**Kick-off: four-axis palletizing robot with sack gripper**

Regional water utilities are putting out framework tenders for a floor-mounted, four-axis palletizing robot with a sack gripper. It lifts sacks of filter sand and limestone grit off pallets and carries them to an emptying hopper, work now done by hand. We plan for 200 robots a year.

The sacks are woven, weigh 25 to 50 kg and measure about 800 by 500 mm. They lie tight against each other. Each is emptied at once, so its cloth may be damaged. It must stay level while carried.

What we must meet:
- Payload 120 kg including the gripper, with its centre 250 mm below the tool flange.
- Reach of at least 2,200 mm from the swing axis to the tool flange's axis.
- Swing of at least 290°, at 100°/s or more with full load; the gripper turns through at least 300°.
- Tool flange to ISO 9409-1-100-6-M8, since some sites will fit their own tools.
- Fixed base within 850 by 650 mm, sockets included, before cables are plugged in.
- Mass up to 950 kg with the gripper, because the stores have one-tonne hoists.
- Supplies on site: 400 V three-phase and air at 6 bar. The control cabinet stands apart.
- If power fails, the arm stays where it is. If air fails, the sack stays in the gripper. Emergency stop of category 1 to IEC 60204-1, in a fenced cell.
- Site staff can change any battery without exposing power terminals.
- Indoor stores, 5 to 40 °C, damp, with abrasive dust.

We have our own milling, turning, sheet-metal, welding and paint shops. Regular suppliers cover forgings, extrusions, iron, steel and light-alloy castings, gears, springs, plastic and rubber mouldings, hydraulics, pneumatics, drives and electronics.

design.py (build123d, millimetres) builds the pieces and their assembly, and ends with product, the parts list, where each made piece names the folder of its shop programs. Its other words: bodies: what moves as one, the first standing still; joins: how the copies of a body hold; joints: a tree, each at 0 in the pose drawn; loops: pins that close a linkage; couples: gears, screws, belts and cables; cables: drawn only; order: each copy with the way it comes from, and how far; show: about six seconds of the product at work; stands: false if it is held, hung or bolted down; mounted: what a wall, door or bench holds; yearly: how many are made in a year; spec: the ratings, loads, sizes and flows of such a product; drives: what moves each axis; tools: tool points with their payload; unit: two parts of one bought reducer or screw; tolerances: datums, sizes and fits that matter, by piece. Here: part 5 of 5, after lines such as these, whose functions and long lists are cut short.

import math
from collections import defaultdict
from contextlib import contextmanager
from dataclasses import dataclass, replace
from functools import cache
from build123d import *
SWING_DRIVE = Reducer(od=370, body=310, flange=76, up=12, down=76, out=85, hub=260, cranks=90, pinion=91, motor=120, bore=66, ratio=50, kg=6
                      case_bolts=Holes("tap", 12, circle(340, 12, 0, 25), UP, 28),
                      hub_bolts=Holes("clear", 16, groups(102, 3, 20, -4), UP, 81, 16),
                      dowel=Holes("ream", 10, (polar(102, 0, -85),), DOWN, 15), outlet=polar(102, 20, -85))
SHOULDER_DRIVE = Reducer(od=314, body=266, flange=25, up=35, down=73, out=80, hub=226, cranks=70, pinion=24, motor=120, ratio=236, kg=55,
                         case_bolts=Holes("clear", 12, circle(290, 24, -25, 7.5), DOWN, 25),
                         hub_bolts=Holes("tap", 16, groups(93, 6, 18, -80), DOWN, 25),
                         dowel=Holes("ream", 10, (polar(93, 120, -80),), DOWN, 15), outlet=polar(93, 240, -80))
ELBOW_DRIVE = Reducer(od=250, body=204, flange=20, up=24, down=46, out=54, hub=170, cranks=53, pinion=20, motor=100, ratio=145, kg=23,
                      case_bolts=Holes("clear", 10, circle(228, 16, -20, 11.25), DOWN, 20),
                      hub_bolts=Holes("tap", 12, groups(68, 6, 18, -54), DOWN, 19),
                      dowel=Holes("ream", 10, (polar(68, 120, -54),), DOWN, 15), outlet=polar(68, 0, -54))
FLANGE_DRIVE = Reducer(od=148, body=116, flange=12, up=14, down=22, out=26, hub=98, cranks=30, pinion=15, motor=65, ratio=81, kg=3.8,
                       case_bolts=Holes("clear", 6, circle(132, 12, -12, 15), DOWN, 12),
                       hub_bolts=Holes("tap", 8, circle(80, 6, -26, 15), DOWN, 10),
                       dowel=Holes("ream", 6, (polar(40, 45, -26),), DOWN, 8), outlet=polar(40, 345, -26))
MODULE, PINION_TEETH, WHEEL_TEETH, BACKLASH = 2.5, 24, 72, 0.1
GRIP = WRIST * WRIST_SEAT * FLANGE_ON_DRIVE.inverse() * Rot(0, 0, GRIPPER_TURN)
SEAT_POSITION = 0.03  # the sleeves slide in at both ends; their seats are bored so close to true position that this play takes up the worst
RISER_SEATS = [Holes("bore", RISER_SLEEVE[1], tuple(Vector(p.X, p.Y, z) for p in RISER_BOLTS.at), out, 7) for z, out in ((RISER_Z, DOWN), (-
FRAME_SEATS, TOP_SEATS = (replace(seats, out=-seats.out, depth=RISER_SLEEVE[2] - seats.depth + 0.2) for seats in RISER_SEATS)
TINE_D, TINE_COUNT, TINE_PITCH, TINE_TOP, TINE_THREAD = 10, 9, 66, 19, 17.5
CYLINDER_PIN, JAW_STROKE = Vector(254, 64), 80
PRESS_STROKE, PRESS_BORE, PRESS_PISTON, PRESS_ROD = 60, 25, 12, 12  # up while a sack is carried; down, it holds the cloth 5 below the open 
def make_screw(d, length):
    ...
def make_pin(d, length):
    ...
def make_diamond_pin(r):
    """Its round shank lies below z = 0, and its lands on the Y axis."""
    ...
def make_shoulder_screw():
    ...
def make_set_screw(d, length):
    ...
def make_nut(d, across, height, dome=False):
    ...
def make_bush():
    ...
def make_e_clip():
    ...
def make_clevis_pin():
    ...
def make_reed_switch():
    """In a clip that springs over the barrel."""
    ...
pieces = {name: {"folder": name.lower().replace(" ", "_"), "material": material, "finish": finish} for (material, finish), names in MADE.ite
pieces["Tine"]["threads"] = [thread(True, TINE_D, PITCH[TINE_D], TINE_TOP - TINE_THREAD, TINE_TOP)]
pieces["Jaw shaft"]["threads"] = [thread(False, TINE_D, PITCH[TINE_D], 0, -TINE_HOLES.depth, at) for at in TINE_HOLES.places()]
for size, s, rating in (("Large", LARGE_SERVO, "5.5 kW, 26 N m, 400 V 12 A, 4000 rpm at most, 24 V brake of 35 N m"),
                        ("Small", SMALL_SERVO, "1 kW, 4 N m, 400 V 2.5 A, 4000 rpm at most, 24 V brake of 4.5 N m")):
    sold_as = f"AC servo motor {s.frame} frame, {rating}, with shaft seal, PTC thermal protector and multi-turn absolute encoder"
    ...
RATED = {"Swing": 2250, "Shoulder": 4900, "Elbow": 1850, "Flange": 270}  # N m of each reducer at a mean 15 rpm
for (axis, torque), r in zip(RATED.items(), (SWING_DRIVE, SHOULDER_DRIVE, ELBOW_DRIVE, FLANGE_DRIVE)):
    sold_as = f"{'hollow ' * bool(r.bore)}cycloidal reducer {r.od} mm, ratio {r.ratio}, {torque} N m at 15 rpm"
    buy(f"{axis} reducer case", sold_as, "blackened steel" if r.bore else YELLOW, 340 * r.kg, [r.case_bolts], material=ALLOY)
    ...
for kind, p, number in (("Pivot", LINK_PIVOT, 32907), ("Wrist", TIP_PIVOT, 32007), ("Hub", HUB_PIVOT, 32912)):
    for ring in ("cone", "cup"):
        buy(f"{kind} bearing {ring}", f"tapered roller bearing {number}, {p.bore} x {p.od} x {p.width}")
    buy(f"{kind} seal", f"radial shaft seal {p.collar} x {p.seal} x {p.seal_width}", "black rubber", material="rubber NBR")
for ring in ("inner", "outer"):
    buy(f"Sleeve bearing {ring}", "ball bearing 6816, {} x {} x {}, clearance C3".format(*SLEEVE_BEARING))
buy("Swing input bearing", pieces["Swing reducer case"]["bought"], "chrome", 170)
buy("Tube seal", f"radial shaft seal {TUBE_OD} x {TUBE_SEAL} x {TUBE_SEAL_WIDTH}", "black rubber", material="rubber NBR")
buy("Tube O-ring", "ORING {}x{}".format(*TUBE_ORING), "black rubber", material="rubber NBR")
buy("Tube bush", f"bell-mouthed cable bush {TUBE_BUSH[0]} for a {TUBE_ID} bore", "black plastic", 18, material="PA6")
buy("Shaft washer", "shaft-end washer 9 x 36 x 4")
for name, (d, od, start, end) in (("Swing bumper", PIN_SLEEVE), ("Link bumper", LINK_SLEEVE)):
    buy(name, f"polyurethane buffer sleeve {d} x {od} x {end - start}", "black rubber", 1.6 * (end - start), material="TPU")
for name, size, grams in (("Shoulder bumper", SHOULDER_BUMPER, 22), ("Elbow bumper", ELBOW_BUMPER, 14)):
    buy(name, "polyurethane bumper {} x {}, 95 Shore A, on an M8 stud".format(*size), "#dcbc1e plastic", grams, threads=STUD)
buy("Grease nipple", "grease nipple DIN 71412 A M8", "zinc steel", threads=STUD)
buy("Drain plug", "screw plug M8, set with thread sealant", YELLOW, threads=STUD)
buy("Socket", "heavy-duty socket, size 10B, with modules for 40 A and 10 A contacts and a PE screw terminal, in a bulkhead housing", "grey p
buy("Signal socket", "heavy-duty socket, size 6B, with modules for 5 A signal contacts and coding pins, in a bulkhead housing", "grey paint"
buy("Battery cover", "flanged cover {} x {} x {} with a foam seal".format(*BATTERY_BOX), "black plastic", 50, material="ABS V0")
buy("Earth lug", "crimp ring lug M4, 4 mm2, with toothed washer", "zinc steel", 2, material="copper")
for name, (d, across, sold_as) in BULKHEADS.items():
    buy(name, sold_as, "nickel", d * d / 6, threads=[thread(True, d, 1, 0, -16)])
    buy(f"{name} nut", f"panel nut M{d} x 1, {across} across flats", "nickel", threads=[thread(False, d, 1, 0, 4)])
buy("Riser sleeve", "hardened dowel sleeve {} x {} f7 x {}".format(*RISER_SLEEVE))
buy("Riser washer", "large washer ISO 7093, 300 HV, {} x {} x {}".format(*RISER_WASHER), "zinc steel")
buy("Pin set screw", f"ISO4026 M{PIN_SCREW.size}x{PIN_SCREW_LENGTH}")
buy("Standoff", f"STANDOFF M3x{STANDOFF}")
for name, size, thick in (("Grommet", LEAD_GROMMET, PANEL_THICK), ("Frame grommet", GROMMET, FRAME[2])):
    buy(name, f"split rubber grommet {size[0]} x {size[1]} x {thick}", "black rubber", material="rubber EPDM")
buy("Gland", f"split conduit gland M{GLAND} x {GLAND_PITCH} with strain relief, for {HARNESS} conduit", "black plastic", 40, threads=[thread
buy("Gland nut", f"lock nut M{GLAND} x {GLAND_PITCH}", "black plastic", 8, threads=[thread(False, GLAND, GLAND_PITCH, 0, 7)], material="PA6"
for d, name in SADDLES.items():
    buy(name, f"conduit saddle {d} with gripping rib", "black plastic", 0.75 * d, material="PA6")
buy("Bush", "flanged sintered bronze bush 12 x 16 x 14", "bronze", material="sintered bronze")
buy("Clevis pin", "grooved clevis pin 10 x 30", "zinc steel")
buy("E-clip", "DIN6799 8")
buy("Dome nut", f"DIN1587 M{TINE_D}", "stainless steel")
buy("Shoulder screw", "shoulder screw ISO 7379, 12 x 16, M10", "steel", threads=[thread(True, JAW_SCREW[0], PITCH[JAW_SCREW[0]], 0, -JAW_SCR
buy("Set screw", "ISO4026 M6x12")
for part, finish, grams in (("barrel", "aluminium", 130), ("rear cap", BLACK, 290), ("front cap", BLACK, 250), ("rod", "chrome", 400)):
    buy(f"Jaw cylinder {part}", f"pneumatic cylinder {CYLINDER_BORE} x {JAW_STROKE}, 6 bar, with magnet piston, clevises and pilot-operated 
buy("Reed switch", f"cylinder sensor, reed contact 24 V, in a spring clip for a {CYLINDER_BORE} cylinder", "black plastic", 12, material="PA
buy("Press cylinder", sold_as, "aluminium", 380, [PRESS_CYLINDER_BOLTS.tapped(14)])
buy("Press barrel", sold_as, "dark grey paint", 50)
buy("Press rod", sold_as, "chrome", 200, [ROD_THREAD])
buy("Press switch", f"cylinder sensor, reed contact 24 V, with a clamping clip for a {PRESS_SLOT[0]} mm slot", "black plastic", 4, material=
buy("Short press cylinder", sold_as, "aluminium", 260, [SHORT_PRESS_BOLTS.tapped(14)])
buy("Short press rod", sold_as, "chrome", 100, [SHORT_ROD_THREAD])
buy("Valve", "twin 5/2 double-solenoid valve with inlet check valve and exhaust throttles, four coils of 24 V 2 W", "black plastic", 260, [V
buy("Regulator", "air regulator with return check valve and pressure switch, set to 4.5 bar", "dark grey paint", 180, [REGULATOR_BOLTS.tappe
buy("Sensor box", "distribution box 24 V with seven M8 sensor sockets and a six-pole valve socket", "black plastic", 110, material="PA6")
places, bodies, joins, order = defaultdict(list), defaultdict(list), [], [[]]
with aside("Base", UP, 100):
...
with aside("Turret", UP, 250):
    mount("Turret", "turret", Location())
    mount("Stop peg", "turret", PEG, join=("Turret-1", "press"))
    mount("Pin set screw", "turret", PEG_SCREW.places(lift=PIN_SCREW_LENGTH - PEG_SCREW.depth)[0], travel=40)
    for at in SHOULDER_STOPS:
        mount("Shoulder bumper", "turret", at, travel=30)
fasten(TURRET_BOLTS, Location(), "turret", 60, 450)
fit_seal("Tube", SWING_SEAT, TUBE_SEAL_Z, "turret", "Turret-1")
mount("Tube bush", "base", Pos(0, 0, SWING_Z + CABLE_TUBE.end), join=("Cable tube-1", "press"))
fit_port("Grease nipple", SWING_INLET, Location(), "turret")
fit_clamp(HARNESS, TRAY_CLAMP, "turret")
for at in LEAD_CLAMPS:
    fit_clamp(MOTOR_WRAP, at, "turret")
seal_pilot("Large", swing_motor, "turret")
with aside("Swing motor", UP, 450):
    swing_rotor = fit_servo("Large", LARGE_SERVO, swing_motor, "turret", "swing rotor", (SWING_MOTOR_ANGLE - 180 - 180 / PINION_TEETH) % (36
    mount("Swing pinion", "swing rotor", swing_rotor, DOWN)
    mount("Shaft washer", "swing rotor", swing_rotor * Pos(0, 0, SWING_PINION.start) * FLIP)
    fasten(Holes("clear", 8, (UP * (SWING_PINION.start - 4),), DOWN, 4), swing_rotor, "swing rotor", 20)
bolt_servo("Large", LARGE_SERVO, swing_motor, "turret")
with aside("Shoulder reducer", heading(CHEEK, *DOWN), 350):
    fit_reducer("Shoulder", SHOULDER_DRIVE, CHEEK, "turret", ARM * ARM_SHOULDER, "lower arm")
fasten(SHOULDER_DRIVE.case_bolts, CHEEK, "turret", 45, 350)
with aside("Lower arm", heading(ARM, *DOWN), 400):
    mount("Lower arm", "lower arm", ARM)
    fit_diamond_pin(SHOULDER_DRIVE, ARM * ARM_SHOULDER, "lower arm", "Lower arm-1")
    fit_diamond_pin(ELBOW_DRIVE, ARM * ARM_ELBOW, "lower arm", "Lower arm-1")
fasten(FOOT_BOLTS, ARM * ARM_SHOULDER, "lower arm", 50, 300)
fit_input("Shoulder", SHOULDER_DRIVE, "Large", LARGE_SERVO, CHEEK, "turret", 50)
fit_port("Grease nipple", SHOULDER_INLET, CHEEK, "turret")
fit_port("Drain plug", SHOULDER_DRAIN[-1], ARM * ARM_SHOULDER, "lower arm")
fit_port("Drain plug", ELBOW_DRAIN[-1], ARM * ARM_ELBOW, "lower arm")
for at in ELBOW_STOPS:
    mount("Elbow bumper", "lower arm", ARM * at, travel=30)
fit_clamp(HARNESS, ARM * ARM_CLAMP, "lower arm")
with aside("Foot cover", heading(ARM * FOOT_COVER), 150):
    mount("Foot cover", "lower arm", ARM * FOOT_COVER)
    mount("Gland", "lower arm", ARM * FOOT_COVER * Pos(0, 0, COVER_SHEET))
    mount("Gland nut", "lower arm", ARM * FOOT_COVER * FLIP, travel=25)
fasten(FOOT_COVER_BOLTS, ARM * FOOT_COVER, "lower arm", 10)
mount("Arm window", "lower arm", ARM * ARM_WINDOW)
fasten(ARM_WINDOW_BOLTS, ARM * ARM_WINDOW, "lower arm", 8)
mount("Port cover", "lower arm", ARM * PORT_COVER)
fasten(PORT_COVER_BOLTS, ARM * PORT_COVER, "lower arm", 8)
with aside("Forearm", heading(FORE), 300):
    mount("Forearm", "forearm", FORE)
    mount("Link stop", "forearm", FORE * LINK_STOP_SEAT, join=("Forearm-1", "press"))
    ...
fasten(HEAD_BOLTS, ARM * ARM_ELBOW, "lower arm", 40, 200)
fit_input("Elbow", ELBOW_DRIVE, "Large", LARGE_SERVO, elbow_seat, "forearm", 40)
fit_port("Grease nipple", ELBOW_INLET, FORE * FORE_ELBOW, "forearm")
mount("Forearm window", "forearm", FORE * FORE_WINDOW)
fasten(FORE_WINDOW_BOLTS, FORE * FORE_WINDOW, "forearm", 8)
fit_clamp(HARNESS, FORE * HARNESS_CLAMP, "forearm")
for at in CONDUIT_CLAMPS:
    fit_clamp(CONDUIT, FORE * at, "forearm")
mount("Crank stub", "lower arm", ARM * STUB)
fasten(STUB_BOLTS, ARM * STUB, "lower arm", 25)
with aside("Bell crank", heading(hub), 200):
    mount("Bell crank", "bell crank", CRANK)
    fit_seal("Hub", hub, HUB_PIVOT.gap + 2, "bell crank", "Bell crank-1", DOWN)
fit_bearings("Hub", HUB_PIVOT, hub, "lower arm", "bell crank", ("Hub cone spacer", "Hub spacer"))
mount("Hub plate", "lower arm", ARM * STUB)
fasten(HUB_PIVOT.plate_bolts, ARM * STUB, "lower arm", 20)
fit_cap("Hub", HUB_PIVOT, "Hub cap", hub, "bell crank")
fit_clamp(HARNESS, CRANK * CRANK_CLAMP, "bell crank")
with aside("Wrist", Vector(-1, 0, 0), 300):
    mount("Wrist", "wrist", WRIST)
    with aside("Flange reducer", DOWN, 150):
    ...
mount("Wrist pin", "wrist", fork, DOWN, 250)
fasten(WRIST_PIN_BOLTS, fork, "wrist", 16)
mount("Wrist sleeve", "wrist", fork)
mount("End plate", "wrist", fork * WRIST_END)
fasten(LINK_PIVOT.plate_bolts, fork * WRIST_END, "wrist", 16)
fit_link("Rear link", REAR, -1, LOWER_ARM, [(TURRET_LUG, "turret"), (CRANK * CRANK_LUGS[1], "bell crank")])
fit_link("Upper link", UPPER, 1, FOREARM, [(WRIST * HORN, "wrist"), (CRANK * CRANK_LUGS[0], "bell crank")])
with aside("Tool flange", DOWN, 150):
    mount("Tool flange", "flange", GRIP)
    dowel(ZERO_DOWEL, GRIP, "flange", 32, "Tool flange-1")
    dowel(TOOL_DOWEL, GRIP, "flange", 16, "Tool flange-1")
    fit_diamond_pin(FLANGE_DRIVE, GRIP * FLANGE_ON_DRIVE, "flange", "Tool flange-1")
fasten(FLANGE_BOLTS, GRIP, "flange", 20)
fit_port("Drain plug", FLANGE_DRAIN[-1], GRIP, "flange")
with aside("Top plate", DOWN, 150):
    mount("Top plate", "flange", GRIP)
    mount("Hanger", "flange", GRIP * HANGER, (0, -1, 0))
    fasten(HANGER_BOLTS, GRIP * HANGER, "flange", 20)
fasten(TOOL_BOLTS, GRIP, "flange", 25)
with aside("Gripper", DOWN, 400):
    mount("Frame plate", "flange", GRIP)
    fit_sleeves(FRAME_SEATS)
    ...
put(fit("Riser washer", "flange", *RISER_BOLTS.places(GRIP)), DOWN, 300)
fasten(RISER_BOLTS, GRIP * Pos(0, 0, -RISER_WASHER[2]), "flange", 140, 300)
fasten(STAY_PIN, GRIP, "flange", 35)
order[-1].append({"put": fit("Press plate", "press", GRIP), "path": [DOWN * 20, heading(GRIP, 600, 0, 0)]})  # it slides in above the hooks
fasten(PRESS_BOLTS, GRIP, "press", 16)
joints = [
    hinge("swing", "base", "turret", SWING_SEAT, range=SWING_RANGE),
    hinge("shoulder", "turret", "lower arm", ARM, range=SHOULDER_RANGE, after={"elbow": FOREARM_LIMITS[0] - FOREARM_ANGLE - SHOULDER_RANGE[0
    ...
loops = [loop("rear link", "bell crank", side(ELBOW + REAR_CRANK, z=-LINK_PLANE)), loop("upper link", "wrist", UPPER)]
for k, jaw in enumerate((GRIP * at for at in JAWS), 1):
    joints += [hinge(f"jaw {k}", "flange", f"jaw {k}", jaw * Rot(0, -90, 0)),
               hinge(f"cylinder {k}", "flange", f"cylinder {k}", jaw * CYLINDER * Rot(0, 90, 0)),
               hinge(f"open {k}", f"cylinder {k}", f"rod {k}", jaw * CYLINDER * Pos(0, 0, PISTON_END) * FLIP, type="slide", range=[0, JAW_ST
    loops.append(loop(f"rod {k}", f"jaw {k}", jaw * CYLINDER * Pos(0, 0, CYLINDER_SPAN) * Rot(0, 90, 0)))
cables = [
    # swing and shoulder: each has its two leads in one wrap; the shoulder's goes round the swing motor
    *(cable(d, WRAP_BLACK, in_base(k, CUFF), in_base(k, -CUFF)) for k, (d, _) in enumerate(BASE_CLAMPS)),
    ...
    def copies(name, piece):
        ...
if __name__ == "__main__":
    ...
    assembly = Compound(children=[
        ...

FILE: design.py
        *copies("Reed switch", make_reed_switch()),  # Reed switch
        *copies("Clevis pin", make_clevis_pin()),  # Clevis pin
        *copies("E-clip", make_e_clip()),  # E-clip
        *copies("Set screw", make_set_screw(6, 12)),  # Set screw
        *copies("Dome nut", make_nut(TINE_D, 16, 8, dome=True)),  # Dome nut
        *copies("Bush", make_bush()),  # Bush
        *copies("Shoulder screw", make_shoulder_screw()),  # Shoulder screw
        *copies("Screw M3x8", make_screw(3, 8)),  # Screw M3x8
        *copies("Screw M4x6", make_screw(4, 6)),  # Screw M4x6
        *copies("Screw M4x8", make_screw(4, 8)),  # Screw M4x8
        *copies("Screw M4x10", make_screw(4, 10)),  # Screw M4x10
        *copies("Screw M4x16", make_screw(4, 16)),  # Screw M4x16
        *copies("Screw M4x25", make_screw(4, 25)),  # Screw M4x25
        *copies("Screw M5x10", make_screw(5, 10)),  # Screw M5x10
        *copies("Screw M5x14", make_screw(5, 14)),  # Screw M5x14
        *copies("Screw M5x16", make_screw(5, 16)),  # Screw M5x16
        *copies("Screw M5x20", make_screw(5, 20)),  # Screw M5x20
        *copies("Screw M5x25", make_screw(5, 25)),  # Screw M5x25
        *copies("Screw M6x16", make_screw(6, 16)),  # Screw M6x16
        *copies("Diamond pin 6x16", make_diamond_pin(FLANGE_DRIVE)),  # Diamond pin 6x16
        *copies("Screw M6x20", make_screw(6, 20)),  # Screw M6x20
        *copies("Screw M6x25", make_screw(6, 25)),  # Screw M6x25
        *copies("Dowel 8x16", make_pin(8, 16)),  # Dowel 8x16
        *copies("Screw M8x20", make_screw(8, 20)),  # Screw M8x20
        *copies("Screw M8x25", make_screw(8, 25)),  # Screw M8x25
        *copies("Dowel 8x32", make_pin(8, 32)),  # Dowel 8x32
        *copies("Screw M8x35", make_screw(8, 35)),  # Screw M8x35
        *copies("Screw M8x40", make_screw(8, 40)),  # Screw M8x40
        *copies("Screw M8x50", make_screw(8, 50)),  # Screw M8x50
        *copies("Screw M8x140", make_screw(8, 140)),  # Screw M8x140
        *copies("Screw M10x25", make_screw(10, 25)),  # Screw M10x25
        *copies("Diamond pin 10x30", make_diamond_pin(SWING_DRIVE)),  # Diamond pin 10x30
        *copies("Screw M10x30", make_screw(10, 30)),  # Screw M10x30
        *copies("Screw M10x40", make_screw(10, 40)),  # Screw M10x40
        *copies("Screw M12x40", make_screw(12, 40)),  # Screw M12x40
        *copies("Screw M12x45", make_screw(12, 45)),  # Screw M12x45
        *copies("Screw M12x60", make_screw(12, 60)),  # Screw M12x60
        *copies("Screw M16x50", make_screw(16, 50)),  # Screw M16x50
        *copies("Screw M16x110", make_screw(16, 110)),  # Screw M16x110
    ])

product = {
    "name": "Four-axis palletizing robot with sack gripper",
    "yearly": 200,
    "pieces": pieces, "bodies": bodies, "joins": joins, "joints": joints, "loops": loops, "order": order[0], "cables": cables,
    "couples": [
        {"follows": "centre gear", "drive": "swing", "ratio": -SWING_DRIVE.ratio, "between": ["Swing input gear-1", "Swing crankshaft-1"], "unit": True},
        {"follows": "swing rotor", "drive": "centre gear", "ratio": -WHEEL_TEETH / PINION_TEETH, "between": ["Swing pinion-1", "Centre gear-1"]},
        *({"follows": f"{axis.lower()} rotor", "drive": axis.lower(), "ratio": ratio, "between": [f"{axis} input gear-1", f"{axis} crankshaft-1"], "unit": True}
          for axis, ratio in (("Shoulder", SHOULDER_DRIVE.ratio), ("Elbow", -ELBOW_DRIVE.ratio), ("Flange", FLANGE_DRIVE.ratio)))],
    # rated: the reducer's rating, which servo torque x ratio x 0.85 exceeds on every axis; peak: 2.5 x that, for starting and stopping
    # jaws at 6 bar; the press plate has two cylinders at 4.5 bar, of which one is named for both
    "drives": [
        *({"joint": axis.lower(), "by": [f"{size} servo stator-{k}", f"{size} servo rotor-{k}"], "rated": RATED[axis], "peak": 2.5 * RATED[axis], "speed": speed, "brake": True}
          for axis, size, k, speed in (("Swing", "Large", 1, 120), ("Shoulder", "Large", 2, 100), ("Elbow", "Large", 3, 120), ("Flange", "Small", 1, 280))),
        *({"joint": f"open {k}", "by": [f"Jaw cylinder barrel-{k}", f"Jaw cylinder rod-{k}"], "rated": 1000, "peak": 1170, "speed": 250} for k in (1, 2)),
        {"joint": "press", "by": ["Press cylinder-1", "Press rod-1"], "rated": 420, "peak": 440, "speed": 200}],
    "tools": [{"on": "Tool flange-1", "at": GRIP.position, "payload_kg": 90}],  # with the gripper, the arm's 120 kg and a little more
    "tolerances": {name: {"features": [{"at": p - seats.out * seats.depth / 2, "d": seats.d, "size": "H7", "position": SEAT_POSITION} for seats in patterns for p in seats.at]}
                   for name, patterns in (("Riser", RISER_SEATS), ("Frame plate", [FRAME_SEATS]), ("Top plate", [TOP_SEATS]))},
    "stands": False, "mounted": ["Base-1"],
    "show": [
        {"move": {"open 1": JAW_STROKE, "open 2": JAW_STROKE, "press": PRESS_STROKE}, "seconds": 0.4},
        {"move": {"shoulder": 10, "elbow": -6}, "seconds": 0.5},
        {"move": {"open 1": 0, "open 2": 0}, "seconds": 0.4},
        {"move": {"press": 0}, "seconds": 0.3},
        {"move": {"shoulder": -12, "elbow": -20}, "seconds": 0.8},
        {"move": {"swing": 90, "flange": -90, "shoulder": 32, "elbow": -66}, "seconds": 1.4},
        {"move": {"shoulder": 42, "elbow": -60}, "seconds": 0.5},
        {"move": {"open 1": JAW_STROKE, "open 2": JAW_STROKE}, "seconds": 0.4},
        {"move": {"press": PRESS_STROKE}, "seconds": 0.3},
        {"move": {"swing": 0, "flange": 0, "shoulder": 0, "elbow": 0, "open 1": 0, "open 2": 0, "press": 0}, "seconds": 1.5}],
    "spec": {"grams": 830000,
             "volts": 400, "mates": [["Tool flange-1", "PCD 100"]]}}
